Hi, I've got a job for you. Firms that build fuselage sections keep asking us for a drilling robot that crawls along flexible track on the skin, to replace hand drilling at the ring joints. The barrel is about 4.9 m across, and some jobs are on flat panels. It works on the belly and up the sides to 45°. It drills and countersinks aluminium for fasteners up to 7.9 mm, with 100° heads. The sheets have to be pressed together at the hole with up to 965 N while the drill pushes with up to 700 N. I'd like 1.6 m along the joint and 180 mm across it from one set-up, countersink depth within 0.05 mm and holes square within 0.5°.

Two fitters and a small hoist put it up, so keep the lot under 110 kg. They should get the track parallel without measuring, and change a cutter with the machine on the aircraft. Nothing may mark the skin or need a hole in it. If the air fails or one foothold lets go, it stays up, and the hangar's fall arrester needs somewhere to hook on. People work underneath, so only hoses and leads may hang more than 600 mm below the skin. The hangar has 400 V three-phase, 6 bar air and 38 mm extraction hoses. The machine itself gets 3 kW. Controls go on a floor cart, which is a separate job.

We'd build about ten a year, each to order for one customer. Parts and bought-in items should stay under €40,000. We're a machining and assembly shop whose mills have only three axes, and I won't pay for a mould or die unless every machine needs dozens of the piece.

The designer's answer:

**What the job asks of the machine**

Clamping and drilling together push the machine off the skin with 965 + 700 = 1,665 N. The carriage weighs about 62 kg, or 608 N, so at the keel the track must hold 2,273 N. At 45° up the side, 608 × 0.71 = 430 N also pulls along the track. The track must lie on a barrel and on a flat panel.

**Holding on and following the skin**

1. *Vacuum cups.* They leave no holes. Each cup has a 148 x 63 mm plate, so at -60 kPa it holds 9,324 mm² × 0.06 = 559 N. Cups stand at 80 mm pitch, 36 on each rail.

2. *Two rails, 580 mm apart.* One rail with an arm would be lighter. But a 180 mm work band beside an 80 mm half-cup puts the drill 260 mm out, which is 334 mm from the far edge of the cups' plates. About that edge it pulls with 1,665 N × 0.334 m = 556 N m, and six cups can resist only 6 × 559 N × 0.074 m = 248 N m. With two rails and the head 100 mm off centre, the nearer rail takes 0.5 + 100/580 = 67%, or 1,530 N. Its six nearest cups hold 3,350 N, 2.2 times as much. But the load comes through two cars, 765 N each, whose rollers stand 60 mm apart. Midway under a cup, they are 10 mm from its trestles and 30 mm from the next cups'. So this one cup takes three quarters, 574 N, which is more than the 559 N it can hold. Longer cars and larger cups must keep every cup at half its hold or less, even beside a lost one, and at 45°, where the weight hanging below the rails pulls harder on one pair of cars; their sizes are still to be worked out.

3. *A flat spring-steel strip, 80 x 2.28 mm.* A stiff rail cut for this barrel would rise 400 mm over its 2.88 m and could never lie on a flat panel. The strip bends to a 2,500 mm radius at E·t/2R = 206,000 × 2.28/5,000 = 94 MPa and springs flat again. Holding it bent takes E·I/R = 6.5 N m, or 81 N between two cups at its end.

4. *The rack is cut through the strip.* This saves a separate rack. A bar between two slots is 3.14 mm wide and 13 mm long. The pinion's teeth bear on b = 10 mm of it. At the drive's rated 1,145 N it sees F(3L² - b²)/24L over 3.75 mm³, which is about 400 MPa. Aluminium 6061 would yield. Hardened spring steel yields above 1,000 MPa, against about 640 MPa at the 1,830 N limit. But the slots' corners are drawn sharp, so their radius and the bars' fatigue life must be settled before release.

**Crawling without losing the mesh**

5. *Four swivelling roller cars.* V rollers grip both milled edges of each rail. Spherical bearings join the cars to the frame. The left rail guides. The right cars float 2 mm each way in bronze sliders, because two hand-laid rails are never exactly parallel.

6. *Each pinion rides on its own small car.* A pinion on the frame, midway between cars 286 mm apart, would see the rail move 143²/5,000 = 4.1 mm between flat panel and barrel. That is the whole working depth of module 2 teeth. On a car with rollers 84 mm apart the change is 42²/5,000/2 = 0.18 mm. Each such car pulls the carriage by two links.

7. *Two drives.* Each 200 W servo gives 0.64 N m × 80 × 0.85 = 43.5 N m at a gearhead rated for 44. On a 38 mm pitch radius that is 1,145 N, against 430 N needed from both. Speed is 149 mm/s. The second drive pulls 100 N against the first to take up play. Servos in line with their gearheads would leave 32 mm between the two drives. Folded back by a belt, they leave about 90 mm.

**Reaching the hole**

8. *Cross axis.* Two size 15 guides and a 16 x 5 ball screw on a 16 mm frame plate give 200 mm of travel. The screw gives 1,370 N at 125 mm/s. The axis is level on the aircraft, so it meets only friction and acceleration.

9. *Feed beside the spindle.* A screw and servo in line behind the spindle would add 164 + 140 mm to a head that already hangs 508 mm below the skin. The feed drive therefore stands alongside and repeats the cross drive, apart from a shorter screw. It needs 700 N plus about 85 N of slide weight, and has 1,370 N. Its current is limited there. A jammed drill then loads the track with 965 + 1,370 - 85 + 608 = 2,858 N, and the larger cups must be sized to hold that too. The screw stands 134 mm aside, which skews the slide with 94 N m. Over block rows 66 mm apart that is about 710 N a block, against 11.4 kN.

10. *A separate clamping foot.* Two 32 mm cylinders at 6 bar would give 2 × 804 mm² × 0.6 = 965 N, and friction and the foot's weight would take some of it. Two of 40 mm give 2 × 1,257 mm² × 0.6 = 1,508 N. The regulator is set to 965 N on the nose with a load cell, then locked. The nose rests 16 mm off the barrel and 20 mm off a flat panel, within a 30 mm stroke.

11. *Depth is measured at the nose.* Without help from its steel guide, the frame's 80 x 16 mm front beam sags about 1.4 mm under its half of the load (F·a(3L² - 4a²)/24EI, with 416 N at each block). To hold 0.05 mm the plate would have to be three times as thick, which adds about 17 kg, and the cups would still give. A 5 micron scale between foot and slide therefore reads depth against the clamped nose, and the sag drops out.

12. *Spindle.* A 14.3 mm countersink at 0.1 mm a turn and 800 N/mm² takes about 1.4 N m. The bought 2.2 kW spindle gives 3.5 N m at 6,000 rpm. Water carries off its heat inside the cover.

**Laying the second rail**

13. *A hand-pushed bridge.* It runs on both rails and sets the second at 580 mm from the first. Toggle levers press a lining on each rail with 330 N to park it. Its rollers hold the rails with the levers open.

**Making ten a year**

- Trestles between strip and cups: 144 a machine, investment cast in A356. Cups: 72 a machine, moulded in nitrile. Only these repay tooling.
- Frame, saddle, column, cheeks and bridge beam: routed from 6061 plate. Blocks and most housings: milled in few set-ups, with edge holes drilled in jigs.
- Rails: milled from flat spring-steel strip.
- Pinions: hobbed 42CrMo4. Bushes and nose: turned stainless.
- Rail eyes and chain brackets: cut and bent from stainless sheet.
- Belt covers, chip ducts and board hood: sintered PA12, which needs no mould.
- Cover: 1.9 mm 5052 sheet, cut, bent and welded.
- Bought: servos, gearheads, guides, screws, rollers, spindle, cylinders, ejectors, switches, sensors, connectors and energy chain.

**Leads, air and chips**

- Two 48 mm hoses join the head to the cart, one for motor power, the other for signals, water and oil mist.
- Carriage leads reach the head through an energy chain.
- Each cup has its own ejector with a check valve, and its own vacuum switch. An open switch stops the cycle and draws the drill back.
- Chips leave through the nose, a telescopic duct and a 38 mm spigot.

**Putting it together and keeping it running**

1. Bond plates into cups, add trestles, switches and ejectors, and screw these units to the rails. Splices and shoes are dowelled in holes reamed with their rail, so they stay a set.
2. Build both screw drives on the bench, then the column with slide and spindle. Hang it under the saddle and add the foot.
3. As each rail is laid, hook a textile safety line to the eye on each of its shoes and draw it taut. Once the rails are laid with the bridge, take it off. Put end stops on the far ends and hook the arrester to the carriage, which rolls freely until its drives mesh. Run it on over the near rail shoes, on a barrel those of the lower ends, so that it settles at the keel. Mesh the drives, put the bridge back on, then add the other end stops and cover.
4. To change a cutter, slacken two screws, twist the nose off, feed 42 mm forward, break the cutter loose with two spanners, go back to 34 mm and unscrew it. Keep the head's stop button pressed while hands are at the cutter.

**Check against the brief**

- Work area: met, 1,830 x 200 mm at the rails, which is 1,798 mm along the barrel's skin. Longer cars will take some of the 198 mm to spare.
- Barrel and flat panel: met. Foot and feed reach both, the feed using 75 and 79 of its 90 mm.
- Up to 45°: one drive alone gives 2.7 times the carriage's 430 N, before hose drag. The cups' grip along the skin is to be tested.
- Hole size and drilling force: met by calculation. Clamping force: met by calculation, as 1,508 - 965 = 543 N is left for friction and the foot's own weight of about 25 N. The track's hold against both together: not met yet, as one cup can get 574 N and holds 559 N. With longer cars and larger cups, load sharing between cups needs a pull test.
- Depth within 0.05 mm: to be tested.
- Square within 0.5°: to be tested. There is no tilt axis. The rails set the angle, and an off-centre load tilts the frame slightly.
- Mass under 110 kg: open. The pieces add up to about 98 kg, which leaves 12 kg for leads, hoses, longer cars and larger cups, to be weighed. The hoist's heaviest lift is the carriage, under 55 kg, as its drives and cover go on later.
- Hang under 600 mm: met, 513 mm on the barrel and 517 mm on a flat panel, over the cover's screws.
- 3 kW: met at about 1.6 kW while countersinking (spindle 1.4 N m × 628 rad/s = 0.88, its losses 0.39, feed 0.2, controls 0.1). With the spindle at its rated 2.2 kW it would be about 2.9 kW.
- 400 V, 6 bar and 38 mm hose: met. The cart takes 400 V, the ejectors need 4 bar, and the spigot measures 38 mm.
- Parallel track without measuring, and cutter change in place: met. The bridge fixes the 580 mm, and the 50 mm cutter has 54 mm between holder and skin to come out.
- No holes: met. No marks: to be tested.
- Staying up after an air failure: to be tested. With one cup lost: not met yet, then to be tested. Fall arrester: the carriage has six M10 eye bolts, each rated for 230 kg along its thread. But they point down, so a line from above pulls them sideways. The buyer must tell us the arrester's catching force, to be checked against their sideways rating. The rails hang alone before the carriage comes, so each rail shoe has an eye for a safety line, on the skin side, out of the cars' way. A whole rail of 15 kg on one eye, 50 mm beyond the rail's end, pulls each of the shoe's two M5 screws with 147 N × 63.5/6/2 = 778 N. An M5 button screw of class 8.8 breaks at about 9,000 N.
- €40,000: not costed yet. Release needs prices for parts and bought items. The rack in the strip, one servo type for four drives, twin screw drives and cast trestles serve it.

Open weak spots: the cars don't open, so the carriage needs free room beyond a rail's end to run on. The ejectors use about 285 l/min of air on each rail, 570 l/min in all. We have yet to ask the buyer whether the hangar has both.

The model below still lacks the longer cars, the larger cups and the radius in the rack slots' corners. All three hold up its release.

design.py (build123d, millimetres) builds the pieces and their assembly, and ends with product, the parts list, where each made piece names the folder of its shop programs. Its other words: bodies: what moves as one, the first standing still; joins: how the copies of a body hold; joints: a tree, each at 0 in the pose drawn; flexible: thin and springy; stops: copies that meet at the end of a range; loops: pins that close a linkage; couples: gears, screws, belts and cables; followers: pushed along until they touch; springs: their two ends; cables: drawn only; order: each copy with the way it comes from, and how far; show: about six seconds of the product at work; stands: false if it is held, hung or bolted down; mounted: what a wall, door or bench holds; yearly: how many are made in a year; spec: the ratings, loads, sizes and flows of such a product; drives: what moves each axis; tools: tool points with their payload; tolerances: datums, sizes and fits that matter, by piece. Part 1 of 5:

FILE: design.py
"""Flexible-track drilling robot, hanging under a fuselage barrel on two vacuum rails."""

import math
from collections import defaultdict

from build123d import *


UP, DOWN, RIGHT, LEFT, REAR, FRONT = (0, 0, 1), (0, 0, -1), (1, 0, 0), (-1, 0, 0), (0, 1, 0), (0, -1, 0)

# ---------------------------------------------------------------- track
RAIL_Z = 1150  # the rails' middle plane over the floor, at the keel
RAIL_R = 2500  # radius that the barrel gives the rails
GAUGE = 580
RAIL_W = 80
RAIL_T, RAIL_LAND = 2.28, 0.4  # both edges are 90 degree vees, with this land
SECTION = 1440  # two sections a rail
RAIL_GAP = 0.3  # between two sections
RAIL_START = {-1: -960, 1: -1000}  # along each rail, from the carriage's middle
RACK_SLOTS, SLOT_L, FLANK = 229, 13, 20  # rack of module 2, cut through the strip, with its pitch line in the middle plane
RACK_PITCH = SECTION / RACK_SLOTS
SLOT_W = RACK_PITCH / 2
CUP_PITCH, CUP_L, CUP_W, CUP_H, CUP_CORNER = 80, 160, 75, 14, 13
CUP_WALL, CUP_FLOOR, CUP_LIP, CUP_SQUEEZE = 3, 2.5, 1.2, 1.2
CUP_PLATE_L, CUP_PLATE_W, CUP_PLATE_T, CUP_PLATE_CORNER = 148, 63, 6.35, 7
CUP_PORT = (-66, -20)
SWITCH_PORT = (18, 0)
TRESTLE_PITCH, TRESTLE_H, TRESTLE_FOOT = CUP_PITCH / 2, 30, 6.5
RAIL_ROW, FOOT_ROW = 27, 52  # screws, from the rail's middle
TRESTLE_SAG = (TRESTLE_PITCH / 2) ** 2 / (2 * RAIL_R)
CUP_Z = RAIL_T / 2 + TRESTLE_SAG + 0.1 + TRESTLE_H
AIR_MAIN = (-18, 4, -14)  # an ejector's tee, from the cup plate
SPLICE_W, SPLICE_LAP, SPLICE_T, SPLICE_Y, SPLICE_DOWEL_X = 66, 13.5, 8, 7.5, 15
RAIL_SHOE_L, RAIL_SHOE_STRAIGHT, RAIL_SHOE_TAPER = 70, 10, 10
RAIL_EYE_Y, RAIL_EYE_L, RAIL_EYE_H, RAIL_EYE_SCREWS = 50, 34, 25, [(4, -11), (4, 11)]  # on the shoe's skin side, between the rail's air tube and lead
END_STOP_T, END_STOP_H, END_STOP_X, END_STOP_SINK, END_BUFFER_Z = 20, 24, 18, 3, -13
END_STOP_SEATS = (END_STOP_T / 2 + 1, END_STOP_T / 2 + 1 + RAIL_START[-1] - RAIL_START[1])  # so that the stops of the staggered rails stand abreast

# ---------------------------------------------------------------- roller cars
ROLLER_X, ROLLER_D, ROLLER_W, ROLLER_HUB, ROLLER_HUB_D, ROLLER_BORE = 58, 44, 14, 16, 18, 12
BUSH_PILOT, BUSH_PILOT_L, BUSH_HEAD, BUSH_HEAD_T, BUSH_THROW, BUSH_SINK = 10, 2.5, 18, 3, 0.5, 6
CAR_OUT, CAR_IN, CAR_L, CAR_T, CAR_CORNER = 98, 78, 124, 12, 32
CAR_ROLLER_Y = 30
CAR_SAG = CAR_ROLLER_Y**2 / (2 * RAIL_R)
WIPER_X = 49
TONGUE_X, TONGUE_L, TONGUE_PIN = (-34, 14), 19, 12
LINK_T, LINK_H = 9.53, 14
SLEEVE_L, PIVOT_D, PIVOT_W, PIVOT_BALL_W = 25.5, 22, 7, 10  # spherical bearing GE 12
PIVOT_Y, PIVOT_SCREW_X, PIVOT_HOLE, PLATE_T = 143, 22, 19, 3.04
SLIDER_L, SLIDER_W, SLIDER_T, SLIDER_BORE, FLOAT = 30, 28, 10, 21.98, 2  # the right cars float by this to each side
SLIDER_PLAY = 0.15  # between the retainer and the floor of its bed
PIVOT_R = RAIL_R - CAR_SAG + ROLLER_HUB / 2 + CAR_T + SLEEVE_L + PIVOT_BALL_W / 2
CAR_S = RAIL_R * math.asin(PIVOT_Y / PIVOT_R)

# ---------------------------------------------------------------- travel drives
DRIVE_HALF, DRIVE_ROLLER_Y = 53, 42
DRIVE_SAG = DRIVE_ROLLER_Y**2 / (2 * RAIL_R)
LINK_L = 72
LINK_R = RAIL_R - CAR_SAG + (ROLLER_HUB + CAR_T) / 2
DRIVE_S = -CAR_S - RAIL_R * sum(math.atan(length / LINK_R) for length in (CAR_L / 2 + TONGUE_PIN, LINK_L, DRIVE_HALF + TONGUE_PIN))
MODULE, PINION_TEETH, PINION_W, PINION_HUB, BACKLASH = 2, 38, 10, 24, 0.4  # play on a flat skin; this barrel leaves 0.2
PINION_R = MODULE * PINION_TEETH / 2
HOUSING_D, HOUSING_BORE, HOUSING_OUT, HOUSING_IN, HOUSING_WALL = 92, 82, -44, 34, 18
HOUSING_SEAT = PINION_R - ROLLER_HUB / 2 - CAR_T
HOUSING_SCREW_Y, HOUSING_SCREW_Z = 39, 25
CAP_T, CAP_PORT, CAP_SPIGOT, CAP_WALL = 5, (4, -28), 11, 8
CAP_SCREW_Z, CAP_SPOT = HOUSING_OUT + CAP_SPIGOT / 2, 0.8
GEARHEAD_L, GEARHEAD_RATIO, GEARHEAD_PILOT, GEARHEAD_PCD = 100, 80, 40, 52
INPUT_L, INPUT_FLANGES = 72, (8, 12)
BELT_PLATE_Z = HOUSING_IN + GEARHEAD_L + INPUT_L
BELT_PLATE_T, BELT_PLATE_W, BELT_COVER_H, COVER_WALL = 10, 64, 27, 2.5
SERVO, SERVO_L, SERVO_PILOT, SERVO_PCD, SERVO_SHAFT, SERVO_SHAFT_L = 60, 140, 50, 70, 14, 30  # 60 mm servo flange
SERVO_FLANGE, BELT_TAKE_UP = 8, 2
SERVO_PLUG = (36, 9, -100)  # where its two leads leave
BELT_PITCH, BELT_W, SMALL_TEETH, LARGE_TEETH = 5, 9, 20, 40  # HTD 5M
PULLEY_HUB, PULLEY_L = 7, 21
DRIVE_CENTRES = 70  # a belt of 48 teeth
BELT_COVER_SCREWS = [(27, 0), (37, 0)]
KEY, KEY_L, PINION_KEY_L = 5, 16, 25  # DIN 6885 A

# ---------------------------------------------------------------- frame and guides
FRAME_W, FRAME_FRONT, FRAME_REAR, FRAME_T = 660, -255, 318, 16
WINDOW_W, WINDOW_L = 456, 350
EYES = [(x * 308, y) for x in (-1, 1) for y in (-232, 232)] + [(-295, 80), (295, 80)]
GUIDE_W, GUIDE_H, GUIDE_PITCH, GUIDE_SINK, GUIDE_SEAT = 15, 15, 60, 5.3, 2  # profile rail, size 15
GUIDE_SEAT_W = GUIDE_W + 0.2  # the rails are clocked parallel in their seats before they are screwed tight
BLOCK_L, BLOCK_W, BLOCK_H, BLOCK_HOLES = 61.4, 34, 28, 26
RIDE = BLOCK_H - GUIDE_SEAT
CROSS_GUIDE_Y, CROSS_GUIDE_L, CROSS_BLOCK_X, CROSS_TRAVEL = 228, 496, 115, 100
KEEPER_X = 257
FRAME_SPARES = [(x, y) for x in (-280, -258) for y in (-68, -6)]  # threads for an accessory, kept clean by their screws
TIE_HOLES = [(x, -186) for x in range(-260, 261, 40)]
FRAME_STUD = (-105, FRAME_FRONT, FRAME_T / 2)  # earth
CLIPS = [((x, FRAME_FRONT), FRONT, DOWN) for x in (-80, 80)] + [((x, FRAME_REAR), REAR, UP) for x in (-260, -20)]
CLIPS += [((-FRAME_W / 2, y), LEFT, UP) for y in (-190, 0, 200)]

# ---------------------------------------------------------------- screw drives, alike on cross and feed axis
SCREW_D, SCREW_LEAD, SCREW_H = 16, 5, 38
SCREW_CENTRES = 73.26  # a belt of 60 teeth
BEARING_PAIR = 16
BRACKET_FRONT, BRACKET_BACK, BRACKET_SCREW_Y = 4, 0.4 - BEARING_PAIR, 22  # the bearings stand proud, so that the retainer clamps them
RETAINER_HOLES = 34
GUARD_H = 37
GUARD_SCREWS = [(43, -11), (43, 11)]
TAIL_WALL, TAIL_T, TAIL_SCREW_Y, TAIL_BORE, TAIL_FLOAT = 4, 16, 16, 26, 1
TAIL_JOURNAL_L, TAIL_BEARING_W, GROOVE_D, GROOVE_W = 11, 8, 9.6, 1.1
CIRCLIP_T, CIRCLIP_W, CIRCLIP_LUG, CIRCLIP_LUG_W, CIRCLIP_GAP, CIRCLIP_HOLE = 1, 1.8, 3.3, 3, 2.4, 1.5  # DIN 471, 10 x 1
NUT_D, NUT_L, NUT_FLANGE, NUT_PCD = 28, 40, 10, 38
WING_T = 14
WING_SCREWS = [(y, z) for y in (52, 68) for z in (-10, 10)]
WING_DOWELS = [(60, -15), (60, 15)]
BUFFER_T = 8
NUT_HOME = BRACKET_FRONT + BUFFER_T + NUT_FLANGE + NUT_L / 2
NUT_END = NUT_L / 2 + BUFFER_T + TAIL_WALL
CROSS_SCREW_X, CROSS_SCREW_Y = NUT_HOME + CROSS_TRAVEL, 286
CROSS_THREAD = NUT_HOME + 2 * CROSS_TRAVEL + NUT_END
FEED_TRAVEL, FEED_SCREW_Y = 90, 134
FEED_THREAD = NUT_HOME + FEED_TRAVEL + NUT_END

# ---------------------------------------------------------------- head: from the spindle's axis at the saddle's underside
SADDLE_T, SADDLE_HALF, SADDLE_RIGHT = 14, 246, 135
COLUMN_X, COLUMN_T, COLUMN_H = 88, 16, 335
COLUMN_SCREWS, COLUMN_DOWELS = (-170, -110, -30, 30, 110, 170), (-140, 140)
CHEEK_Y, CHEEK_T = 190, 9.53
CHEEK_TOP, CHEEK_BACK, CHEEK_FRONT = (-120, -30, 60), (-30, -100, -165), (-20, -100)
PANEL_X, PANEL_T = -150, 9.53
FEED_GUIDE_Y, FEED_GUIDE_L, FEED_GUIDE_Z = 72, 320, -168
SLIDE_Z, SLIDE_BLOCK_Z, SLIDE_W, SLIDE_H = -258, 33, 184, 128
SLIDE_X = COLUMN_X - RIDE - SADDLE_T
CLAMP_Z, CLAMP_L, CLAMP_W, CLAMP_EAR = 43, 80, 108, 33
CLAMP_SCREWS = [(y, z) for y in (-47, 47) for z in (-25, 25)]
CRADLE_SCREWS = [(y, z) for y in (-33, 33) for z in (-30, 10)]
CRADLE_DOWELS = [(-33, -10), (33, -10)]
RIB_W, RIB_H = 8, 2.5  # slide and foot arm are set against the side of their rear guide blocks
SPINDLE_D, SPINDLE_L, SPINDLE_Z, WATER_PORTS = 80, 248, -72, [(18, -22), (18, 22)]
HOLDER_L, HOLDER_NECK, DRILL_D, DRILL_L, PILOT_L, SINK_DEPTH = 118, 20, 7.9, 38, 22, 2.7  # HSK-C32
DRILL_BODY, DRILL_SEAT, DRILL_SHANK = 15, 4, 12  # a ground pilot of 10 and a thread M8 x 1
FOOT_TRAVEL, FOOT_BLOCK_Z, FOOT_Z, FOOT_T, ARM_T, ARM_SINK = 30, -70, 66, 14, 12.7, 5.2
FOOT_BOSS, FOOT_BOSS_H, FOOT_PORT_Z, MIST_PORT_Z = 34, 22, -4, -11
ARM_SCREWS, ARM_DOWELS = (-32, 0, 32), (-16, 16)
CHAMBER_W, SEAL_T, SEAL_SCREWS = 58, 3, [(x, y) for x in (-24, 24) for y in (-20, 20)]
SCALE_Y, SCALE_TOP, SCALE_L, SCALE_W, SCALE_H, SCALE_SCREWS = -FEED_GUIDE_Y, 20, 215, 13, 12, (12, -18)  # on the foot arm
SCALE_FOOT, SCALE_LIFT = 46, 2.5
READER_Y, READER_Z, READER_L, READER_HOLES = -85, 45, 36, 24  # on the slide
NOSE_PCD, NOSE_H, NOSE_BORE, NOSE_TWIST, NOSE_INLET = 52, 38, 20, 20, (6, 4)
NOSE_SCREWS = [(0, -NOSE_PCD / 2), (0, NOSE_PCD / 2)]
SENSORS = [(x, y) for x in (-22, 22) for y in (-48, 48)]
CYLINDER_Y, CYLINDER_L, CYLINDER_W, CYLINDER_HOLES, ROD_OUT = 92, 45 + FOOT_TRAVEL, 54, 38, 7  # ISO 21287, bore 40
DUCT_X, DUCT_D, DUCT_SCREW_Y = -78, 30, 22
CAMERA_AT, CAMERA_HOLES = (0, 146), 32  # in line with the drill along the rails
VALVE_AT, VALVE_HOLES = (-140, -235), 60
BOARD_Z, BOARD_L, BOARD_W, BOARD_T, BOARD_HOLES, STANDOFF = -215, 120, 80, 1.6, (108, 68), 10
BOARD_PLUGS = {"bus": (50, 8), "valves": (-50, 0), "sensor 1": (-37.5, 30), "sensor 3": (-20, 30), "sensor 2": (20, 30), "sensor 4": (37.5, 30)}
BOARD_HOOD_H, BOARD_HOOD_WALL, BOARD_LAMP, GROMMET_HOLE, SIGNAL_D = 18.5, 1.5, (-16, -24), 6, 4
HOSE_D = 48
SOCKET_Y, SOCKET_Z, SOCKET_H, HOOD_H, GLAND_H = 130, -75, 42, 74, 26
SOCKET_FLANGE, SOCKET_HOLES, SOCKET_WINDOW, HOOD_L, HOOD_W = (124, 90), (110, 65), (82, 71), 94, 82.5  # housing size 32 B, upright
REGULATOR_Z, REGULATOR_HOLES = -58, 68
PANEL_STUDS, LUG_L = {"supply": (-55, -18), "frame": (-55, -32), "cover": (176, -16)}, 16  # earth
CHIP_PORT_Z, AIR_PORT_Z, PORT_L, CHIP_SCREW_Y, CUFF_R, CUFF_PIN_Z = -138, -198, 68, 20, 22, 39
POSTS = [(-180, -190), (180, -190), (-30, -318), (30, -318)]

# ---------------------------------------------------------------- cover
COVER_HALF, COVER_TOP, COVER_CROWN, COVER_CORNER, COVER_T = 234, -90, -374, 50, 1.9
COVER_LEFT, COVER_RIGHT, COVER_LEAN = -167, 162, 5.5
COVER_H = COVER_TOP - COVER_CROWN
NOTCH_X, NOTCH_H = 30, 210  # the chain's notch; heights are from the crown
BEVEL, BEVEL_H = 14, 119
VEE_Y, VEE_H, PEAK_Y = 112, 203, 54
PORT_SLOT_W, PORT_SLOT_H = 62, 141
BACK_RIM, BACK_SPIGOT, BACK_FLOOR, BACK_WALL = 12, 12, 3, 9
STRAP_Y, STRAP_H, STRAP_HOLES = 145, 164, 44
STOP_BUTTON, GLAND, COVER_STUD = (-120, 80), (145, 42), (-BACK_SPIGOT, 190, COVER_H - 6.6)

# ---------------------------------------------------------------- energy chain
CHAIN_PITCH, CHAIN_W, CHAIN_H = 20, 56, 24
CHAIN_BEND, CHAIN_MOST, CHAIN_BACK = 20, 30, 2  # degrees a link: as laid, and what its stops allow
CHAIN_START = (-60, -275, -24)  # however it sags, it passes beside saddle, cover and strap
CHAIN_UPPER, CHAIN_LINKS = 11, 25
CHAIN_BOSS, CHAIN_SCREWS, BRACKET_T, BRACKET_W = 20, (-2, -14), 4.76, 36
LEAD_D, LANE, EARTH_LANE, EARTH_TIER = 6, 6.5, 1.5, 5.5
LEAD_LOOPS = {  # the lower lead of each travel servo's pair, from the frame
    -1: [(-96, -312, -82), (-200, -312, -92), (-275, -312, -84), (-262, -284, -12), (-190, -284, -12)],
    1: [(114, -432, -66), (140, -420, -8), (295, -395, -18), (265, -335, -62), (195, -285, -8)],
}
TIES = [(-1, 0, 0.4), (-1, 0, 0.85), (-1, 1, 0.4), (1, 1, 0.3), (1, 1, 0.6), (1, 3, 0.25)]  # side, leg, and how far along it
GRIP_T, GRIP_H, GRIP_SQUEEZE = 8, CHAIN_H / 2 - 2.5, 1
CHAIN_DROP = CHAIN_PITCH / math.tan(math.radians(CHAIN_BEND / 2))
CHAIN_FIXED_X, CHAIN_MOVING_X, HANGER_HOLES = CHAIN_START[0] + CHAIN_PITCH / 2, 50, 16
CHAIN_SHELF_Z, SHELF_RISE = CHAIN_START[2] - CHAIN_DROP - CHAIN_BOSS, 22

# ---------------------------------------------------------------- P-clip for a pair of leads
P_CLIP_D = 13  # diameter of the cable, pipe or hose that it holds
P_CLIP_W = 12  # width of the steel band
P_CLIP_T = 0.8  # thickness of the band
P_CLIP_LINER = 1.5  # thickness of the rubber under the band
P_CLIP_BEND = 1.5  # inner radius of the upper leg's bend
P_CLIP_HOLE = 5.3  # screw hole
P_CLIP_HX = 14.0  # from the bundle's axis to the screw
P_CLIP_END = 20.0  # from the bundle's axis to the legs' end
P_CLIP_RUN = 6.21  # straight rubber on the lower leg
P_CLIP_ARC = 290  # how far the rubber goes round the loop
P_CLIP_WIDE = 14.4  # width over the rubber
CLIP_H, CLIP_LEGS = P_CLIP_D / 2 + P_CLIP_LINER + P_CLIP_T, 2 * P_CLIP_T + 0.2

# ---------------------------------------------------------------- bridge
BRIDGE_S, BRIDGE_L, BRIDGE_W, BRIDGE_T = -760, 770, 78, 15.88
SHOE_T, SHOE_ROLLER_Y = 18, 48
BRIDGE_SAG = SHOE_ROLLER_Y**2 / (2 * RAIL_R)
SHOE_SCREWS, SHOE_DOWELS = [(-332, 0), (-308, 0)], [(-320, -15), (-320, 15)]
JAW_SCREWS, JAW_DOWELS = [(-252, -3), (-240, 15)], [(-240, -3), (-252, 15)]
BRAKE_X = (RAIL_W - GAUGE) / 2  # the rail's inner edge, from which the brake is measured
BRAKE_Y, BRAKE_H, BRAKE_FRONT, BRAKE_BORE, BRAKE_TRAVEL = 14, 18, 4, 13, 7
JAW_BUSHES, JAW_BUSH_D, JAW_BUSH_L, JAW_BUSH_HEAD = [(19, -3), (49, -3)], 8, BRAKE_H + 0.15, 2
LINING_L, LINING_THREAD, LINING_SCREW_L, LINING_LIFT = 20, 11, 40, 1.5  # the rail lifts the lining off its stop by this
SPRING_WIRE, SPRING_D, SPRING_COILS, SPRING_FREE, SPRING_L = 2.5, 12.5, 6, 30, 25  # 330 N
BRAKE_L = LINING_L + LINING_SCREW_L - LINING_LIFT
LEVER_X, LEVER_Y, LEVER_W, CRANK, TOGGLE_L, TOGGLE_T = -140, 24, 13.6, 14, 48, 6.35
CRANK_ANGLE, LEVER_SWING = 6, 65  # the crank stands 10 degrees past centre, and opens with 10 N at the grip
CRANK_PIN = (-CRANK * math.cos(math.radians(CRANK_ANGLE)), CRANK * math.sin(math.radians(CRANK_ANGLE)))
TOGGLE_RISE = (BRIDGE_T + SHOE_T) / 2 - CRANK_PIN[1]
JAW_PIN_X = LEVER_X + CRANK_PIN[0] - math.sqrt(TOGGLE_L**2 - TOGGLE_RISE**2)
JAW_X = ROLLER_X - GAUGE / 2
HANDLES, HANDLE_L, PAD_T = [(-283, -24), (125, 26)], 170, 7.94
HEAD_BAR_Y, RAIL_PAD_W, RAIL_PAD_SINK, RAIL_PAD_SCREWS = 84, 40, 3, (-12, 12)
BRIDGE_STRAP_HOLES, LEVER_STRAP = 20, (119, -7)
BRIDGE_TRAVEL = (-160, 1830)  # from the end buffers to the carriage at its far end
SKID_X, SKID_SCREWS = -271, (12, 28)

PITCH = {3: 0.5, 4: 0.7, 5: 0.8, 6: 1, 8: 1.25, 10: 1.5, 12: 1}
CLEARANCE = {3: 3.4, 4: 4.5, 5: 5.5, 6: 6.6, 8: 9}
COUNTERBORE = {3: 6.5, 4: 8, 5: 10, 6: 11}
LOW, HIGH = (Align.CENTER, Align.CENTER, Align.MIN), (Align.CENTER, Align.CENTER, Align.MAX)
SIDES = {"+Z": (0, 0, 0), "-Z": (180, 0, 0), "+X": (0, 90, 0), "-X": (0, -90, 0), "+Y": (-90, 0, 0), "-Y": (90, 0, 0)}


# ================================================================ features
def facing(side, points):
    """Places on a face that looks to that side."""
    return [Location(tuple(point), SIDES[side]) for point in points]


def square(pitch, x=0, y=0):
    return [(x + i * pitch / 2, y + j * pitch / 2) for i in (-1, 1) for j in (-1, 1)]


def bolt_circle(pcd, x=0, y=0):
    return square(pcd / math.sqrt(2), x, y)


def level(points, z):
    return [(x, y, z) for x, y in points]


def drill(side, points, d, depth):
    with Locations(*facing(side, points)):
        Cylinder(d / 2, depth, align=HIGH, mode=Mode.SUBTRACT)


def tap(side, points, m, depth):
    """Blind threads, drilled two pitches deeper."""
    drill(side, points, m, depth)
    drill(side, points, round(m - PITCH[m], 1), depth + 2 * PITCH[m])


def clear(side, points, m, depth, sunk=0):
    drill(side, points, CLEARANCE[m], depth)
    if sunk:
        drill(side, points, COUNTERBORE[m], sunk)


def seat(side, points, d, depth, lead=0.5):
    """Bores with a lead-in."""
    drill(side, points, d, depth)
    with Locations(*facing(side, points)):
        Cone(d / 2, d / 2 + lead, lead, align=HIGH, mode=Mode.SUBTRACT)


def outline(corners, plane=Plane.XY):
    """A sketch through corners (x, y), or (x, y, radius) where they are rounded."""
    with BuildSketch(plane) as sketch:
        with BuildLine():
            Polyline(*[corner[:2] for corner in corners], close=True)
        make_face()
        for corner in corners:
            if len(corner) > 2:
                fillet(sketch.vertices().sort_by_distance((*corner[:2], 0))[0], corner[2])
    return sketch.sketch


def both_sides(half):
    """Corners on one side of the second axis, and their mirror images."""
    return [*half, *[(-corner[0], *corner[1:]) for corner in half[::-1]]]


def lathed(profile):
    """Revolves corners (radius, z) about z."""
    revolve(outline(profile, Plane.XZ), Axis.Z)


def hexagon(across, z, height, mode=Mode.ADD):
    with BuildSketch(Plane.XY.offset(z)) as sketch:
        RegularPolygon(across / 2, 6, major_radius=False)
    extrude(sketch.sketch, height, mode=mode)


def windows(plane, boxes, depth, radius=10):
    """Cuts rounded boxes (u0, v0, u1, v1)."""
    with BuildSketch(plane) as sketch:
        for u0, v0, u1, v1 in boxes:
            with Locations(((u0 + u1) / 2, (v0 + v1) / 2)):
                RectangleRounded(abs(u1 - u0), abs(v1 - v0), radius)
    extrude(sketch.sketch, depth, mode=Mode.SUBTRACT)


def bush_seats(points, thickness):
    """Seats of roller bushes in a plate whose skin side is z = 0."""
    drill("+Z", level(points, 0), BUSH_PILOT, BUSH_PILOT_L + 0.5)
    clear("-Z", level(points, -thickness), 6, thickness, BUSH_SINK)


def along(s):
    """The place s further along the bent rail."""
    return Pos(0, 0, RAIL_R) * Rot(math.degrees(s / RAIL_R), 0, 0) * Pos(0, 0, -RAIL_R)


RACK = [k * RACK_PITCH - SECTION / 2 for k in range(RACK_SLOTS + 1)]
CUPS = [(k + 0.5) * CUP_PITCH - SECTION / 2 for k in range(SECTION // CUP_PITCH)]
RAIL_HOLES = [(i * RAIL_ROW, s + j * TRESTLE_PITCH / 2) for s in CUPS for i in (-1, 1) for j in (-1, 1)]
RAIL_HOLES += [(i * RAIL_ROW, j * (SECTION / 2 - SPLICE_Y)) for i in (-1, 1) for j in (-1, 1)]
RAIL_DOWELS = [(i * SPLICE_DOWEL_X, j * (SECTION / 2 - SPLICE_Y)) for i in (-1, 1) for j in (-1, 1)]
RAIL_SHOE_EDGE = [(RAIL_W / 2, RAIL_GAP / 2), (RAIL_W / 2, RAIL_SHOE_STRAIGHT), (RAIL_W / 2 - RAIL_SHOE_TAPER, RAIL_SHOE_L)]
CAR_ROLLERS = [(i * ROLLER_X, j * CAR_ROLLER_Y) for i in (-1, 1) for j in (-1, 1)]
DRIVE_ROLLERS = [(-ROLLER_X, 0), (ROLLER_X, -DRIVE_ROLLER_Y), (ROLLER_X, DRIVE_ROLLER_Y)]


def guide_holes(length):
    count = int((length - 12) // GUIDE_PITCH) + 1
    return [(k - (count - 1) / 2) * GUIDE_PITCH for k in range(count)]


def unit_feet(thread):
    """The four screws under a screw drive: (across, along) from the screw's shoulder."""
    return [(i * BRACKET_SCREW_Y, (BRACKET_FRONT + BRACKET_BACK) / 2) for i in (-1, 1)] + [(i * TAIL_SCREW_Y, thread - TAIL_WALL + TAIL_T / 2) for i in (-1, 1)]


# ================================================================ made pieces: track
def make_rail():
    # Flat spring strip, drawn as the cups spring it to this barrel.
    half, bevel, flare = RAIL_W / 2, (RAIL_T - RAIL_LAND) / 2, RAIL_T * math.tan(math.radians(FLANK))
    with BuildPart() as gap:
        extrude(outline(both_sides([(SLOT_W / 2 + flare, -RAIL_T), (SLOT_W / 2 - flare, RAIL_T)]), Plane.YZ), SLOT_L / 2, both=True)
    with BuildPart() as rail:
        vee = [(half - bevel, -RAIL_T / 2), (half, -RAIL_LAND / 2), (half, RAIL_LAND / 2), (half - bevel, RAIL_T / 2)]
        section = outline(both_sides(vee), Plane(along((RAIL_GAP - SECTION) / 2) * Rot(90, 0, 0)))
        revolve(section, Axis((0, 0, RAIL_R), RIGHT), math.degrees((SECTION - RAIL_GAP) / RAIL_R))
        with Locations(*[along(s) for s in RACK]):
            add(gap.part, mode=Mode.SUBTRACT)
        for holes, d in ((RAIL_HOLES, CLEARANCE[5]), (RAIL_DOWELS, 4)):
            with Locations(*[along(s) * Pos(x, 0, 0) for x, s in holes]):
                Cylinder(d / 2, 3 * RAIL_T, mode=Mode.SUBTRACT)
    return rail.part


def splice_holes(rows):
    """Threads and dowel holes for a rail's end, and the groove that the pinion's tips pass in."""
    drill("+Z", [(i * RAIL_ROW, y, SPLICE_T) for i in (-1, 1) for y in rows], 5, SPLICE_T)
    drill("+Z", [(i * SPLICE_DOWEL_X, y, SPLICE_T) for i in (-1, 1) for y in rows], 4, SPLICE_T)
    with Locations((0, 0, 2)):
        Box(SLOT_L + 6, 3 * RAIL_SHOE_L, SPLICE_T, align=HIGH, mode=Mode.SUBTRACT)


def make_splice():
    with BuildPart() as splice:
        Box(SPLICE_W, 2 * SPLICE_LAP, SPLICE_T, align=LOW)
        fillet(splice.edges().filter_by(Axis.Z), 3)
        splice_holes((-SPLICE_Y, SPLICE_Y))
    return splice.part


def rail_shoe_blank():
    half = SPLICE_W / 2
    with BuildPart() as blank:
        extrude(outline(both_sides([(half, -SPLICE_LAP, 3), (half, RAIL_SHOE_STRAIGHT), (half - RAIL_SHOE_TAPER, RAIL_SHOE_L)])), SPLICE_T, UP)
        extrude(outline(both_sides(RAIL_SHOE_EDGE)), RAIL_T, DOWN)
        splice_holes([-SPLICE_Y])
        drill("+Z", [(i * END_STOP_X, y, SPLICE_T) for i in (-1, 1) for y in END_STOP_SEATS], 5, SPLICE_T + RAIL_T)
        drill("+Z", [(x, RAIL_EYE_Y + y, SPLICE_T) for x, y in RAIL_EYE_SCREWS], 4, SPLICE_T)
    return blank.part


def make_rail_shoe():
    # Its tapering vees lead a car onto the rail from 4 mm too high or low and 6 mm aside
    with BuildPart() as shoe:
        add(rail_shoe_blank())
        sides = shoe.edges().filter_by_position(Axis.Z, -RAIL_T - 0.1, 0.1).filter_by(lambda edge: abs(edge.tangent_at().Y) > 0.9)
        chamfer([edge for edge in sides if max(abs(corner.X) for corner in edge.vertices()) > SPLICE_W / 2 + 1], (RAIL_T - RAIL_LAND) / 2)
    return shoe.part


def make_rail_eye():
    t = PLATE_T
    with BuildPart() as eye:  # a bent strip for the hook of a safety line
        extrude(outline([(-8, 0, 2 * t), (11, 0), (11, t), (t - 8, t, t), (t - 8, RAIL_EYE_H), (-8, RAIL_EYE_H)], Plane.XZ), RAIL_EYE_L / 2, both=True)
        fillet(eye.edges().filter_by(Axis.X).group_by(Axis.Z)[-1], 10)
        fillet(eye.edges().filter_by(Axis.Z).group_by(Axis.X)[-1], 3)
        clear("+Z", level(RAIL_EYE_SCREWS, t), 4, t)
        drill("+X", [(0, 0, 14)], 12, 10)
    return eye.part


def make_end_stop():
    with BuildPart() as stop:
        Box(2 * END_STOP_X + 16, END_STOP_T, END_STOP_H, align=HIGH)
        fillet(stop.edges().filter_by(Axis.Z), 3)
        clear("-Z", [(i * END_STOP_X, 0, -END_STOP_H) for i in (-1, 1)], 5, END_STOP_H, END_STOP_SINK)
        drill("-Y", [(0, -END_STOP_T / 2, END_BUFFER_Z)], 6, END_STOP_T)
    return stop.part


def trestle_casting():
    """Two slanted struts with their feet, heads and tie; the feet stand on z = 0."""
    with BuildPart() as casting:
        struts = both_sides([(26, 20), (42, 3), (46.5, 6), (32, 22), (32, 25)])
        extrude(outline(struts, Plane.XZ), 3, both=True)
        with GridLocations(2 * FOOT_ROW - 6, 0, 2, 1):
            Box(17, 15, TRESTLE_FOOT, align=LOW)
        with Locations((-RAIL_ROW, 0, TRESTLE_H), (RAIL_ROW, 0, TRESTLE_H)):
            Box(12, 10, 10, align=HIGH)
    return casting.part


def make_trestle():
    with BuildPart() as trestle:
        add(trestle_casting())
        with GridLocations(2 * RAIL_ROW, 0, 2, 1):
            Hole(5 / 2)
        with GridLocations(2 * FOOT_ROW, 0, 2, 1):
            Hole(CLEARANCE[4] / 2)
    return trestle.part


def make_cup_plate():
    with BuildPart() as plate:
        with BuildSketch():
            RectangleRounded(CUP_PLATE_L, CUP_PLATE_W, CUP_PLATE_CORNER)
        extrude(amount=CUP_PLATE_T)
        with GridLocations(2 * FOOT_ROW, TRESTLE_PITCH, 2, 2):
            Hole(4 / 2)
        with Locations(CUP_PORT, SWITCH_PORT):
            Hole(5 / 2)
    return plate.part


def make_cup():
    floor = CUP_PLATE_T + CUP_FLOOR
    with BuildPart() as cup:  # its lip is drawn free
        with BuildSketch(Plane.XY.offset(floor)) as rim:
            RectangleRounded(CUP_PLATE_L + 2 * CUP_WALL, CUP_PLATE_W + 2 * CUP_WALL, CUP_PLATE_CORNER + CUP_WALL)
        with BuildSketch(Plane.XY.offset(CUP_H)):
            RectangleRounded(CUP_L, CUP_W, CUP_CORNER)
        loft(ruled=True)
        extrude(rim.sketch, -floor)
        with BuildSketch(Plane.XY.offset(floor)):  # the vacuum room, inside the lip
            RectangleRounded(CUP_PLATE_L, CUP_PLATE_W, CUP_PLATE_CORNER)
        with BuildSketch(Plane.XY.offset(CUP_H)):
            RectangleRounded(CUP_L - 2 * CUP_LIP, CUP_W - 2 * CUP_LIP, CUP_CORNER - CUP_LIP)
        loft(ruled=True, mode=Mode.SUBTRACT)
        with BuildSketch():  # the plate's bed
            RectangleRounded(CUP_PLATE_L, CUP_PLATE_W, CUP_PLATE_CORNER)
        extrude(amount=CUP_PLATE_T, mode=Mode.SUBTRACT)
        with Locations((0, 0, floor)):  # pads that meet the skin once the lip is squeezed
            with GridLocations(FOOT_ROW, TRESTLE_PITCH / 2, 3, 3):
                Cone(7, 6, CUP_H - CUP_SQUEEZE - floor, align=LOW)
        with Locations(CUP_PORT, SWITCH_PORT):
            Hole(2.5)
    return cup.part


# ================================================================ made pieces: bridge
def make_bridge_beam():
    with BuildPart() as beam:
        Box(BRIDGE_L, BRIDGE_W, BRIDGE_T, align=HIGH)
        windows(Plane.XY, [(-182, -50, -143, -20)], -BRIDGE_T, 5)
        for end in (1, -1):
            windows(Plane.XY, [(-208 * end, (LEVER_Y - 7) * end, (LEVER_X + 20) * end, (LEVER_Y + 7) * end)], -BRIDGE_T, 5)
            windows(Plane.XY.offset(-BRIDGE_T), [(-208 * end, (LEVER_Y - 7) * end, -35 * end, (LEVER_Y + 7) * end)], 4, 5)
            clear("-Z", [(x * end, y * end, -BRIDGE_T) for x, y in SHOE_SCREWS + JAW_SCREWS], 6, BRIDGE_T, 6)
            drill("+Z", [(x * end, y * end, 0) for x, y in SHOE_DOWELS + JAW_DOWELS], 5, BRIDGE_T)
            drill("+Y" if end > 0 else "-Y", [(LEVER_X * end, BRIDGE_W / 2 * end, -BRIDGE_T / 2)], 6, 32)
        drill("+Z", [(x + i * HANDLE_L / 2, y, 0) for x, y in HANDLES for i in (-1, 1)], 6, BRIDGE_T)
        clear("-Z", [(SKID_X, y, -BRIDGE_T) for y in SKID_SCREWS], 6, BRIDGE_T, 6)
        tap("-X", [(-BRIDGE_L / 2, i * BRIDGE_STRAP_HOLES / 2, -BRIDGE_T / 2) for i in (-1, 1)], 5, 12)
        tap("+X", [(BRIDGE_L / 2, i * BRIDGE_STRAP_HOLES / 2, -BRIDGE_T / 2) for i in (-1, 1)], 5, 12)
        tap("-Z", [(LEVER_STRAP[0] + i * BRIDGE_STRAP_HOLES / 2, LEVER_STRAP[1], -BRIDGE_T) for i in (-1, 1)], 5, 10.5)
    return beam.part


def make_bridge_end():
    with BuildPart() as end:
        with BuildSketch():
            with Locations((12, 0)):
                RectangleRounded(24 + BRIDGE_T, BRIDGE_W, 3)
        extrude(amount=PAD_T)
        windows(Plane.XY.offset(PAD_T), [(9, 3 - BRIDGE_W / 2, 21 + BRIDGE_T / 2, BRIDGE_W / 2 - 3)], -4, 3.5)
        with GridLocations(0, BRIDGE_STRAP_HOLES, 1, 2):
            Hole(CLEARANCE[5] / 2)
    return end.part


def make_bridge_strap():
    with BuildPart() as strap:  # takes the knocks at the beam's ends, and beside the bare lever
        with BuildSketch():
            RectangleRounded(15, 70, 2)
        extrude(amount=PLATE_T)
        with GridLocations(0, BRIDGE_STRAP_HOLES, 1, 2):
            Hole(CLEARANCE[5] / 2)
    return strap.part


def shoe_holes():
    """In a shoe whose origin is over the rail's middle."""
    bush_seats([(-ROLLER_X, -SHOE_ROLLER_Y), (-ROLLER_X, SHOE_ROLLER_Y)], SHOE_T)
    drill("+Z", [(x + GAUGE / 2, y, 0) for x, y in SHOE_SCREWS], 6, SHOE_T)
    drill("+Z", [(x + GAUGE / 2, y, 0) for x, y in SHOE_DOWELS], 5, SHOE_T)


def make_bridge_shoe():
    with BuildPart() as shoe:
        extrude(outline([(-76, -62, 8), (-14, -62, 6), (6, -42, 6), (6, 42, 6), (-14, 64, 6), (-76, 64, 8)]), SHOE_T, DOWN)
        shoe_holes()
    return shoe.part


def make_bridge_head():
    # The far shoe, with a bar behind the jaw whose pad keeps it off the rail.
    with BuildPart() as head:
        near, far = 10 - HEAD_BAR_Y, -10 - HEAD_BAR_Y
        extrude(outline([(-76, far, 8), (120, far, 4), (120, near, 4), (0, near, 10), (0, 64, 6), (-76, 64, 8)]), SHOE_T, DOWN)
        shoe_holes()
        windows(Plane.XY, [(-RAIL_PAD_W / 2 - 0.2, far - 10, RAIL_PAD_W / 2 + 0.2, near - 1.8)], -RAIL_PAD_SINK, 3.2)
        clear("-Z", [(x, -HEAD_BAR_Y, -SHOE_T) for x in RAIL_PAD_SCREWS], 3, SHOE_T, 5.5)
    return head.part


def make_rail_pad():
    with BuildPart() as pad:
        Box(RAIL_PAD_W, 26, 7, align=LOW)
        fillet(pad.edges().filter_by(Axis.Z), 3)
        with Locations(*[(x, 5) for x in RAIL_PAD_SCREWS]):
            Hole(3 / 2)
    return pad.part


def make_bridge_skid():
    with BuildPart() as skid:  # fends the drive car off the bridge
        extrude(outline([(-11, 4, 3), (11, 4, 3), (11, 78, 8), (-11, 78, 8)]), SHOE_T, DOWN)
        drill("+Z", [(0, y, 0) for y in SKID_SCREWS], 6, SHOE_T)
        drill("+Z", [(0, 50, 0), (0, 67, 0)], 5, SHOE_T)
    return skid.part


def make_jaw():
    with BuildPart() as jaw:  # fast on the beam, so that its rollers hold the rail with the brake open too
        extrude(outline([(-27, -22, 6), (-12, -60, 6), (12, -60, 6), (22, -12, 4), (39, -12, 5), (39, 11, 5), (22, 11, 4), (22, 68, 6), (-27, 68, 6)]), SHOE_T, DOWN)
        bush_seats([(0, -SHOE_ROLLER_Y), (0, SHOE_ROLLER_Y)], SHOE_T)
        drill("+Z", [(x - JAW_X, y, 0) for x, y in JAW_SCREWS], 6, SHOE_T)
        drill("+Z", [(x - JAW_X, y, 0) for x, y in JAW_DOWELS], 5, SHOE_T)
        tap("+Z", [(BRAKE_X + x - JAW_X, y, 0) for x, y in JAW_BUSHES], 5, 12)
    return jaw.part


def make_jaw_bush():
    bore, shank, top = CLEARANCE[5] / 2, JAW_BUSH_D / 2 - 0.05, JAW_BUSH_L + JAW_BUSH_HEAD
    with BuildPart() as bush:  # longer than the brake block is thick, so that this slides on the jaw with its screws tight
        lathed([(bore, 0), (shank, 0), (shank, JAW_BUSH_L), (6, JAW_BUSH_L), (6, top), (bore, top)])
    return bush.part


def make_brake_block():
    pin, side = JAW_PIN_X - BRAKE_X, BRAKE_Y + BRAKE_H / 2
    lug, near, far = round(pin) - 8, LEVER_Y - 10, LEVER_Y + 10
    with BuildPart() as block:
        extrude(outline([(BRAKE_FRONT, -11), (BRAKE_L, -11), (BRAKE_L, far), (lug, far), (lug, side, 5), (BRAKE_FRONT, side)]), BRAKE_H, UP)
        extrude(outline([(lug, near), (BRAKE_L, near), (BRAKE_L, far), (lug, far)]), SHOE_T - 2, DOWN)
        with Locations((pin, LEVER_Y)):  # fork for the toggle link
            Box(30, TOGGLE_T + 0.35, SHOE_T, align=HIGH, mode=Mode.SUBTRACT)
        drill("+Y", [(pin, far, -SHOE_T / 2)], 5, far - near)
        with BuildSketch():
            with Locations(*[(x - BRAKE_TRAVEL / 2, y) for x, y in JAW_BUSHES]):
                SlotCenterToCenter(BRAKE_TRAVEL + 2, JAW_BUSH_D)
        extrude(amount=BRAKE_H, mode=Mode.SUBTRACT)
        drill("-X", [(0, BRAKE_Y, BRAKE_H / 2)], BRAKE_BORE, LINING_L + SPRING_L)
        drill("-X", [(0, BRAKE_Y, BRAKE_H / 2)], 6.2, BRAKE_L)
    return block.part


def make_brake_lining():
    r = BRAKE_BORE / 2 - 0.08
    with BuildPart() as lining:  # its spring presses it on the rail's edge: it holds the bridge, and keeps the toggle past centre
        lathed([(0, 0), (r, 0), (r, LINING_L - 0.5), (r - 0.5, LINING_L), (0, LINING_L)])
        tap("+Z", [(0, 0, LINING_L)], 5, LINING_THREAD)
    return lining.part


def make_brake_spring():
    return ring(SPRING_D - 2 * SPRING_WIRE, SPRING_D, SPRING_L)


def make_clamp_lever():
    # Flat in x and y, about its pivot. Its heel stops on the floor of the beam's groove.
    heel = 4 - BRIDGE_T / 2
    with BuildPart() as lever:
        extrude(outline([(-20, 9, 5), (-20, -7, 5), (4, -9), (34, -20), (100, -20, 2), (100, -12, 2), (44, -12, 6), (34, heel), (12, heel, 5), (6, 7, 4)]), LEVER_W / 2, both=True)
        with Locations((90, 0, LEVER_W / 2), (90, 0, -LEVER_W / 2)):  # the blade, 6 thick
            Box(80, 60, LEVER_W - 6, mode=Mode.SUBTRACT)
        with Locations((-16, 0, 0)):  # fork for the toggle link
            Box(20, 40, TOGGLE_T + 0.35, mode=Mode.SUBTRACT)
        Hole(6.1 / 2)
        with Locations(CRANK_PIN):
            Hole(5 / 2)
    return lever.part


def make_toggle_link():
    with BuildPart() as link:
        with BuildSketch():
            with Locations((TOGGLE_L / 2, 0)):
                SlotCenterToCenter(TOGGLE_L, 11)
        extrude(amount=TOGGLE_T)
        with Locations((0, 0), (TOGGLE_L, 0)):
            Hole(5.1 / 2)
    return link.part


def make_lever_grip():
    with BuildPart() as grip:
        with BuildSketch():
            RectangleRounded(13, 11, 3.5)
        extrude(amount=85)
        fillet(grip.edges().group_by(Axis.Z)[-1], 3)
        Box(8.2, 6.2, 35, align=LOW, mode=Mode.SUBTRACT)
    return grip.part


def make_handle_pad():
    with BuildPart() as pad:
        with BuildSketch():
            RectangleRounded(30, 26, 3)
        extrude(amount=PAD_T)
        Hole(CLEARANCE[6] / 2)
    return pad.part


# ================================================================ made pieces: roller cars
def tongue(y, way):
    """Corners of the tongue that takes the drive's links, on the edge at y."""
    left, right = TONGUE_X
    return [(right, y, 5), (right, y + way * TONGUE_L, 1), (left, y + way * TONGUE_L, 1), (left, y, 5)][::way]


def link_threads(y):
    tap("-X", [(TONGUE_X[0], y, -CAR_T / 2)], 5, 12)
    tap("+X", [(TONGUE_X[1], y, -CAR_T / 2)], 5, 12)


def make_car_plate():
    half = CAR_L / 2
    with BuildPart() as plate:
        corners = [(CAR_IN, -half, 20), (CAR_IN, half, 20), *tongue(half, 1), (-CAR_OUT, half, CAR_CORNER), (-CAR_OUT, -half, CAR_CORNER), *tongue(-half, -1)]
        extrude(outline(corners), CAR_T, DOWN)
        bush_seats(CAR_ROLLERS, CAR_T)
        with BuildSketch():  # sight slots over the outer rollers' rims
            with Locations((-71, -9), (-71, 9)):
                SlotOverall(16, 6)
        extrude(amount=-CAR_T, mode=Mode.SUBTRACT)
        windows(Plane.XY, [(-38, 18, 38, 52), (-38, -52, 38, -18)], -8)
        clear("-Z", [(-WIPER_X, 0, -CAR_T), (WIPER_X, 0, -CAR_T)], 5, CAR_T, BUSH_SINK)
        drill("-Z", [(0, 0, -CAR_T)], 8, CAR_T)
        drill("-Z", [(0, 0, -CAR_T)], 12, 2)
        link_threads(half + TONGUE_PIN)
        link_threads(-half - TONGUE_PIN)
    return plate.part


def make_left_drive_plate():
    half, gap = DRIVE_HALF, SERVO / 2 + 1.05
    with BuildPart() as plate:
        fork = [(74, -half, 8), (74, -gap, 4), (15, -gap), (15, -38, 3.5), (-9, -38, 5), (-9, 38, 5), (15, 38, 3.5), (15, gap), (74, gap, 4), (74, half, 8)]
        extrude(outline([*fork, *tongue(half, 1), (-44, half), (-92, 28, 30), (-92, -28, 30), (-36, -half, 40)]), CAR_T, DOWN)
        bush_seats(DRIVE_ROLLERS, CAR_T)
        drill("+Z", [(HOUSING_SCREW_Z, i * HOUSING_SCREW_Y, 0) for i in (-1, 1)], 6, CAR_T)
        link_threads(half + TONGUE_PIN)
    return plate.part


def make_right_drive_plate():
    with BuildPart() as plate:
        add(make_left_drive_plate())
        mirror(about=Plane.XZ, mode=Mode.REPLACE)
    return plate.part


def bush_blank(throw):
    shank, top = ROLLER_BORE / 2 - 0.01, ROLLER_HUB + BUSH_HEAD_T
    pilot = [(shank - 0.3, -BUSH_PILOT_L)] if throw else [(BUSH_PILOT / 2 - 0.02, z) for z in (-BUSH_PILOT_L, 0.3)]
    with BuildPart() as blank:  # the head clamps the roller's hub; the shoulder stays 0.3 clear of the plate
        lathed([(0, -BUSH_PILOT_L), *pilot, (shank - 0.3, 0.3), (shank, 0.6), (shank, ROLLER_HUB), (BUSH_HEAD / 2, ROLLER_HUB), (BUSH_HEAD / 2, top), (0, top)])
    return blank.part


def roller_bush(throw):
    with BuildPart() as bush:
        add(bush_blank(throw))
        split(bisect_by=Plane.XY.offset(0.3))
        with Locations((0, throw, -BUSH_PILOT_L)):
            Cylinder(BUSH_PILOT / 2 - 0.02, BUSH_PILOT_L + 1, align=LOW)
            Hole(6 / 2)
        if throw:  # flats for the spanner that sets the preload
            with Locations((-10, 0, ROLLER_HUB), (10, 0, ROLLER_HUB)):
                Box(4, BUSH_HEAD, BUSH_HEAD_T, align=LOW, mode=Mode.SUBTRACT)
    return bush.part


def make_fixed_bush():
    return roller_bush(0)


def make_eccentric_bush():
    return roller_bush(BUSH_THROW)


def make_edge_wiper():
    with BuildPart() as wiper:  # sweeps chips off the rail's edge between two rollers
        Box(2 * (WIPER_X - RAIL_W / 2) - 0.8, 14, 13, align=LOW)
        fillet(wiper.edges().filter_by(Axis.Z), 2)
        Hole(5 / 2)
    return wiper.part


def make_pivot_sleeve():
    with BuildPart() as sleeve:  # its flange spreads the drive's moment on the car plate
        top = SLEEVE_L + PIVOT_BALL_W - 0.3
        lathed([(4.2, -1.7), (5.68, -1.7), (5.98, -1.4), (5.98, 0), (12, 0), (12, 3), (7.75, 7), (7.75, SLEEVE_L), (5.99, SLEEVE_L), (5.99, top - 0.5), (5.49, top), (4.2, top)])
    return sleeve.part


def make_pivot_retainer():
    with BuildPart() as retainer:
        with BuildSketch():
            SlotOverall(2 * PIVOT_SCREW_X + 14, 32)
            SlotCenterToCenter(2 * FLOAT, PIVOT_HOLE, mode=Mode.SUBTRACT)
        extrude(amount=PLATE_T)
        with GridLocations(2 * PIVOT_SCREW_X, 0, 2, 1):
            Hole(CLEARANCE[4] / 2)
    return retainer.part


def make_pivot_slider():
    with BuildPart() as slider:  # the left rail guides the carriage; on the right these take up what the gauge strays by
        with BuildSketch():
            RectangleRounded(SLIDER_L, SLIDER_W - 0.05, 5)
        extrude(amount=SLIDER_T - SLIDER_PLAY)
        Hole(PIVOT_HOLE / 2)
        seat("-Z", [(0, 0, 0)], SLIDER_BORE, PIVOT_W)
    return slider.part


def make_drive_link():
    with BuildPart() as link:
        with BuildSketch():
            SlotCenterToCenter(LINK_L, LINK_H - 1)
        extrude(amount=LINK_T)
        with GridLocations(LINK_L, 0, 2, 1):
            Hole(6 / 2)  # reamed: play here is backlash of the travel
    return link.part


# ================================================================ made pieces: travel drive (z along the pinion's axis, x away from the skin)
def housing_section(plane):
    with BuildSketch(plane) as section:
        Circle(HOUSING_D / 2)
        Rectangle(HOUSING_D, HOUSING_D, align=(Align.MAX, Align.CENTER), mode=Mode.SUBTRACT)
        Rectangle(HOUSING_SEAT, HOUSING_D, align=(Align.MAX, Align.CENTER))
    return section.sketch


def make_pinion_housing():
    floor = HOUSING_IN - HOUSING_WALL
    with BuildPart() as housing:
        extrude(housing_section(Plane.XY.offset(HOUSING_OUT)), HOUSING_IN - HOUSING_OUT)
        with Locations((0, 0, floor)):  # tongue, located in the drive plate's fork
            Box(SERVO, SERVO + 2, HOUSING_WALL, align=LOW)
        drill("-Z", [(0, 0, HOUSING_OUT)], HOUSING_BORE, floor - HOUSING_OUT)
        seat("+Z", [(0, 0, HOUSING_IN)], GEARHEAD_PILOT, HOUSING_WALL)
        clear("+Z", level(bolt_circle(GEARHEAD_PCD), HOUSING_IN), 5, HOUSING_WALL)
        clear("+X", [(HOUSING_D / 2, 0, CAP_SCREW_Z)], 4, 6, CAP_SPOT)
        for side, y in (("-Y", -HOUSING_D / 2), ("+Y", HOUSING_D / 2)):  # set screws on the cap's spigot
            drill(side, [(0, y, CAP_SCREW_Z)], 4, 6)
        clear("+X", [(HOUSING_D / 2, i * HOUSING_SCREW_Y, HOUSING_SCREW_Z) for i in (-1, 1)], 6, HOUSING_D)
        with BuildSketch(Plane.YZ.offset(1)):  # notches for the screws' heads
            with Locations((-HOUSING_D / 2, HOUSING_SCREW_Z), (HOUSING_D / 2, HOUSING_SCREW_Z)):
                SlotCenterToCenter(HOUSING_D - 2 * HOUSING_SCREW_Y, COUNTERBORE[6])
        extrude(amount=HOUSING_D / 2, mode=Mode.SUBTRACT)
    return housing.part


def make_left_housing_cap():
    with BuildPart() as cap:
        extrude(housing_section(Plane.XY), -CAP_T)
        Cylinder(HOUSING_BORE / 2 - 0.1, CAP_SPIGOT, align=LOW)
        Cylinder(HOUSING_BORE / 2 - CAP_WALL, CAP_SPIGOT, align=LOW, mode=Mode.SUBTRACT)
        split(bisect_by=Plane.YZ.offset(0.5 - HOUSING_SEAT))
        drill("+X", [(HOUSING_BORE / 2, 0, CAP_SPIGOT / 2)], 4, CAP_WALL + 1)
        drill("+Z", level([CAP_PORT], 0), 5, CAP_T)
    return cap.part


def make_right_housing_cap():
    with BuildPart() as cap:
        add(make_left_housing_cap())
        mirror(about=Plane.XZ, mode=Mode.REPLACE)
    return cap.part


def pinion_blank():
    r, half = SERVO_SHAFT / 2, PINION_W / 2
    with BuildPart() as blank:
        lathed([(r, -half), (PINION_R + MODULE, -half), (PINION_R + MODULE, half), (14, half), (14, PINION_HUB), (r + 0.5, PINION_HUB), (r, PINION_HUB - 0.5)])
    return blank.part

def make_pinion():
    base, root, tip = PINION_R * math.cos(math.radians(FLANK)), PINION_R - 1.25 * MODULE, PINION_R + 1.05 * MODULE

    def flank(radius, tooth, side):
        lean, pressure = math.acos(min(base / radius, 1)), math.radians(FLANK)
        half = (math.pi * MODULE / 2 - BACKLASH) / (2 * PINION_R) + math.tan(pressure) - pressure - math.tan(lean) + lean
        angle = 2 * math.pi * tooth / PINION_TEETH + side * half
        return radius * math.cos(angle), radius * math.sin(angle)

    with BuildPart() as pinion:
        with BuildSketch():
            with BuildLine():
                for k in range(PINION_TEETH):
                    for side in (-1, 1):
                        ThreePointArc(flank(root, k, side), flank(PINION_R - 0.5, k, side), flank(tip, k, side))
                    Line(flank(tip, k, -1), flank(tip, k, 1))
                    Line(flank(root, k, 1), flank(root, k + 1, -1))
            make_face()
        extrude(amount=PINION_HUB, both=True)
        add(pinion_blank(), mode=Mode.INTERSECT)
        with Locations((SERVO_SHAFT / 2, 0, 0)):  # keyway, DIN 6885
            Box(4.6, KEY, 2 * PINION_HUB, mode=Mode.SUBTRACT)
    return pinion.part


def input_housing_blank():
    with BuildPart() as blank:
        outside = [(11, -2.5), (24.48, -2.5), (24.98, -2), (24.98, 0), (40, 0), (40, INPUT_FLANGES[0]), (27, INPUT_FLANGES[0]), (27, INPUT_L - INPUT_FLANGES[1]), (40, INPUT_L - INPUT_FLANGES[1]), (40, INPUT_L)]
        lathed([*outside, (16.49, INPUT_L), (15.99, INPUT_L - 0.5), (15.99, INPUT_L - 7), (11, INPUT_L - 7)])  # 32 N7, for bearing 6002
    return blank.part


def make_input_housing():
    with BuildPart() as housing:
        add(input_housing_blank())
        Box(SERVO, SERVO, 3 * INPUT_L, mode=Mode.INTERSECT)
        with Locations(*bolt_circle(SERVO_PCD)):
            Hole(CLEARANCE[5] / 2)
    return housing.part


def input_shaft_blank():
    r, end = SERVO_SHAFT / 2 - 0.01, INPUT_L + 33
    with BuildPart() as blank:
        lathed([(0, -22), (r - 0.5, -22), (r, -21.5), (r, 0), (9, 0), (9, INPUT_L - 7), (7.505, INPUT_L - 7), (7.505, INPUT_L + 2.6), (r, INPUT_L + 3.1), (r, end - 0.5), (r - 0.5, end), (0, end)])
    return blank.part


def make_input_shaft():
    with BuildPart() as shaft:
        add(input_shaft_blank())
        with BuildSketch(Plane.YZ.offset(SERVO_SHAFT / 2 - 3)):  # keyway, DIN 6885
            with Locations((0, -11)):
                SlotOverall(KEY_L, KEY, rotation=90)
        extrude(amount=KEY, mode=Mode.SUBTRACT)
        with Locations((SERVO_SHAFT / 2, 0, INPUT_L + 11)):  # flat for the pulley's set screw
            Box(2, SERVO_SHAFT, 30, align=LOW, mode=Mode.SUBTRACT)
    return shaft.part


def motor_slots(x, z):
    """The servo's pilot and screws slide along x to tighten the belt."""
    with BuildSketch(Plane.XY.offset(z)) as slots:
        with Locations((x - 0.5, 0)):
            SlotCenterToCenter(3, SERVO_PILOT + 0.1)
        with Locations(*bolt_circle(SERVO_PCD, x - 0.5)):
            SlotCenterToCenter(3, CLEARANCE[5])
    extrude(slots.sketch, BELT_PLATE_T, mode=Mode.SUBTRACT)


def belt_case(inset):
    with BuildSketch() as case:
        with Locations(((DRIVE_CENTRES + BELT_TAKE_UP) / 2, 0)):
            RectangleRounded(DRIVE_CENTRES + BELT_TAKE_UP + BELT_PLATE_W - 2 * inset, BELT_PLATE_W - 2 * inset, 5 - inset)
    return case.sketch


def make_belt_plate():
    with BuildPart() as plate:
        extrude(belt_case(0), BELT_PLATE_T)
        Hole(27 / 2)
        seat("-Z", [(0, 0, 0)], 32.04, 2, 0.3)  # the input bearing stands 2 proud and locates the plate
        with Locations(*bolt_circle(SERVO_PCD)):
            Hole(CLEARANCE[5] / 2)
        motor_slots(DRIVE_CENTRES, 0)
        with Locations(*BELT_COVER_SCREWS):
            Hole(4 / 2)
    return plate.part


def make_belt_cover():
    with BuildPart() as cover:
        extrude(belt_case(0), BELT_COVER_H)
        chamfer(cover.edges().group_by(Axis.Z)[-1], 1)
        extrude(belt_case(COVER_WALL), BELT_COVER_H - 2, mode=Mode.SUBTRACT)
        with Locations(*BELT_COVER_SCREWS):
            Cylinder(4.5, BELT_COVER_H, align=LOW)
            Hole(CLEARANCE[4] / 2)
    return cover.part
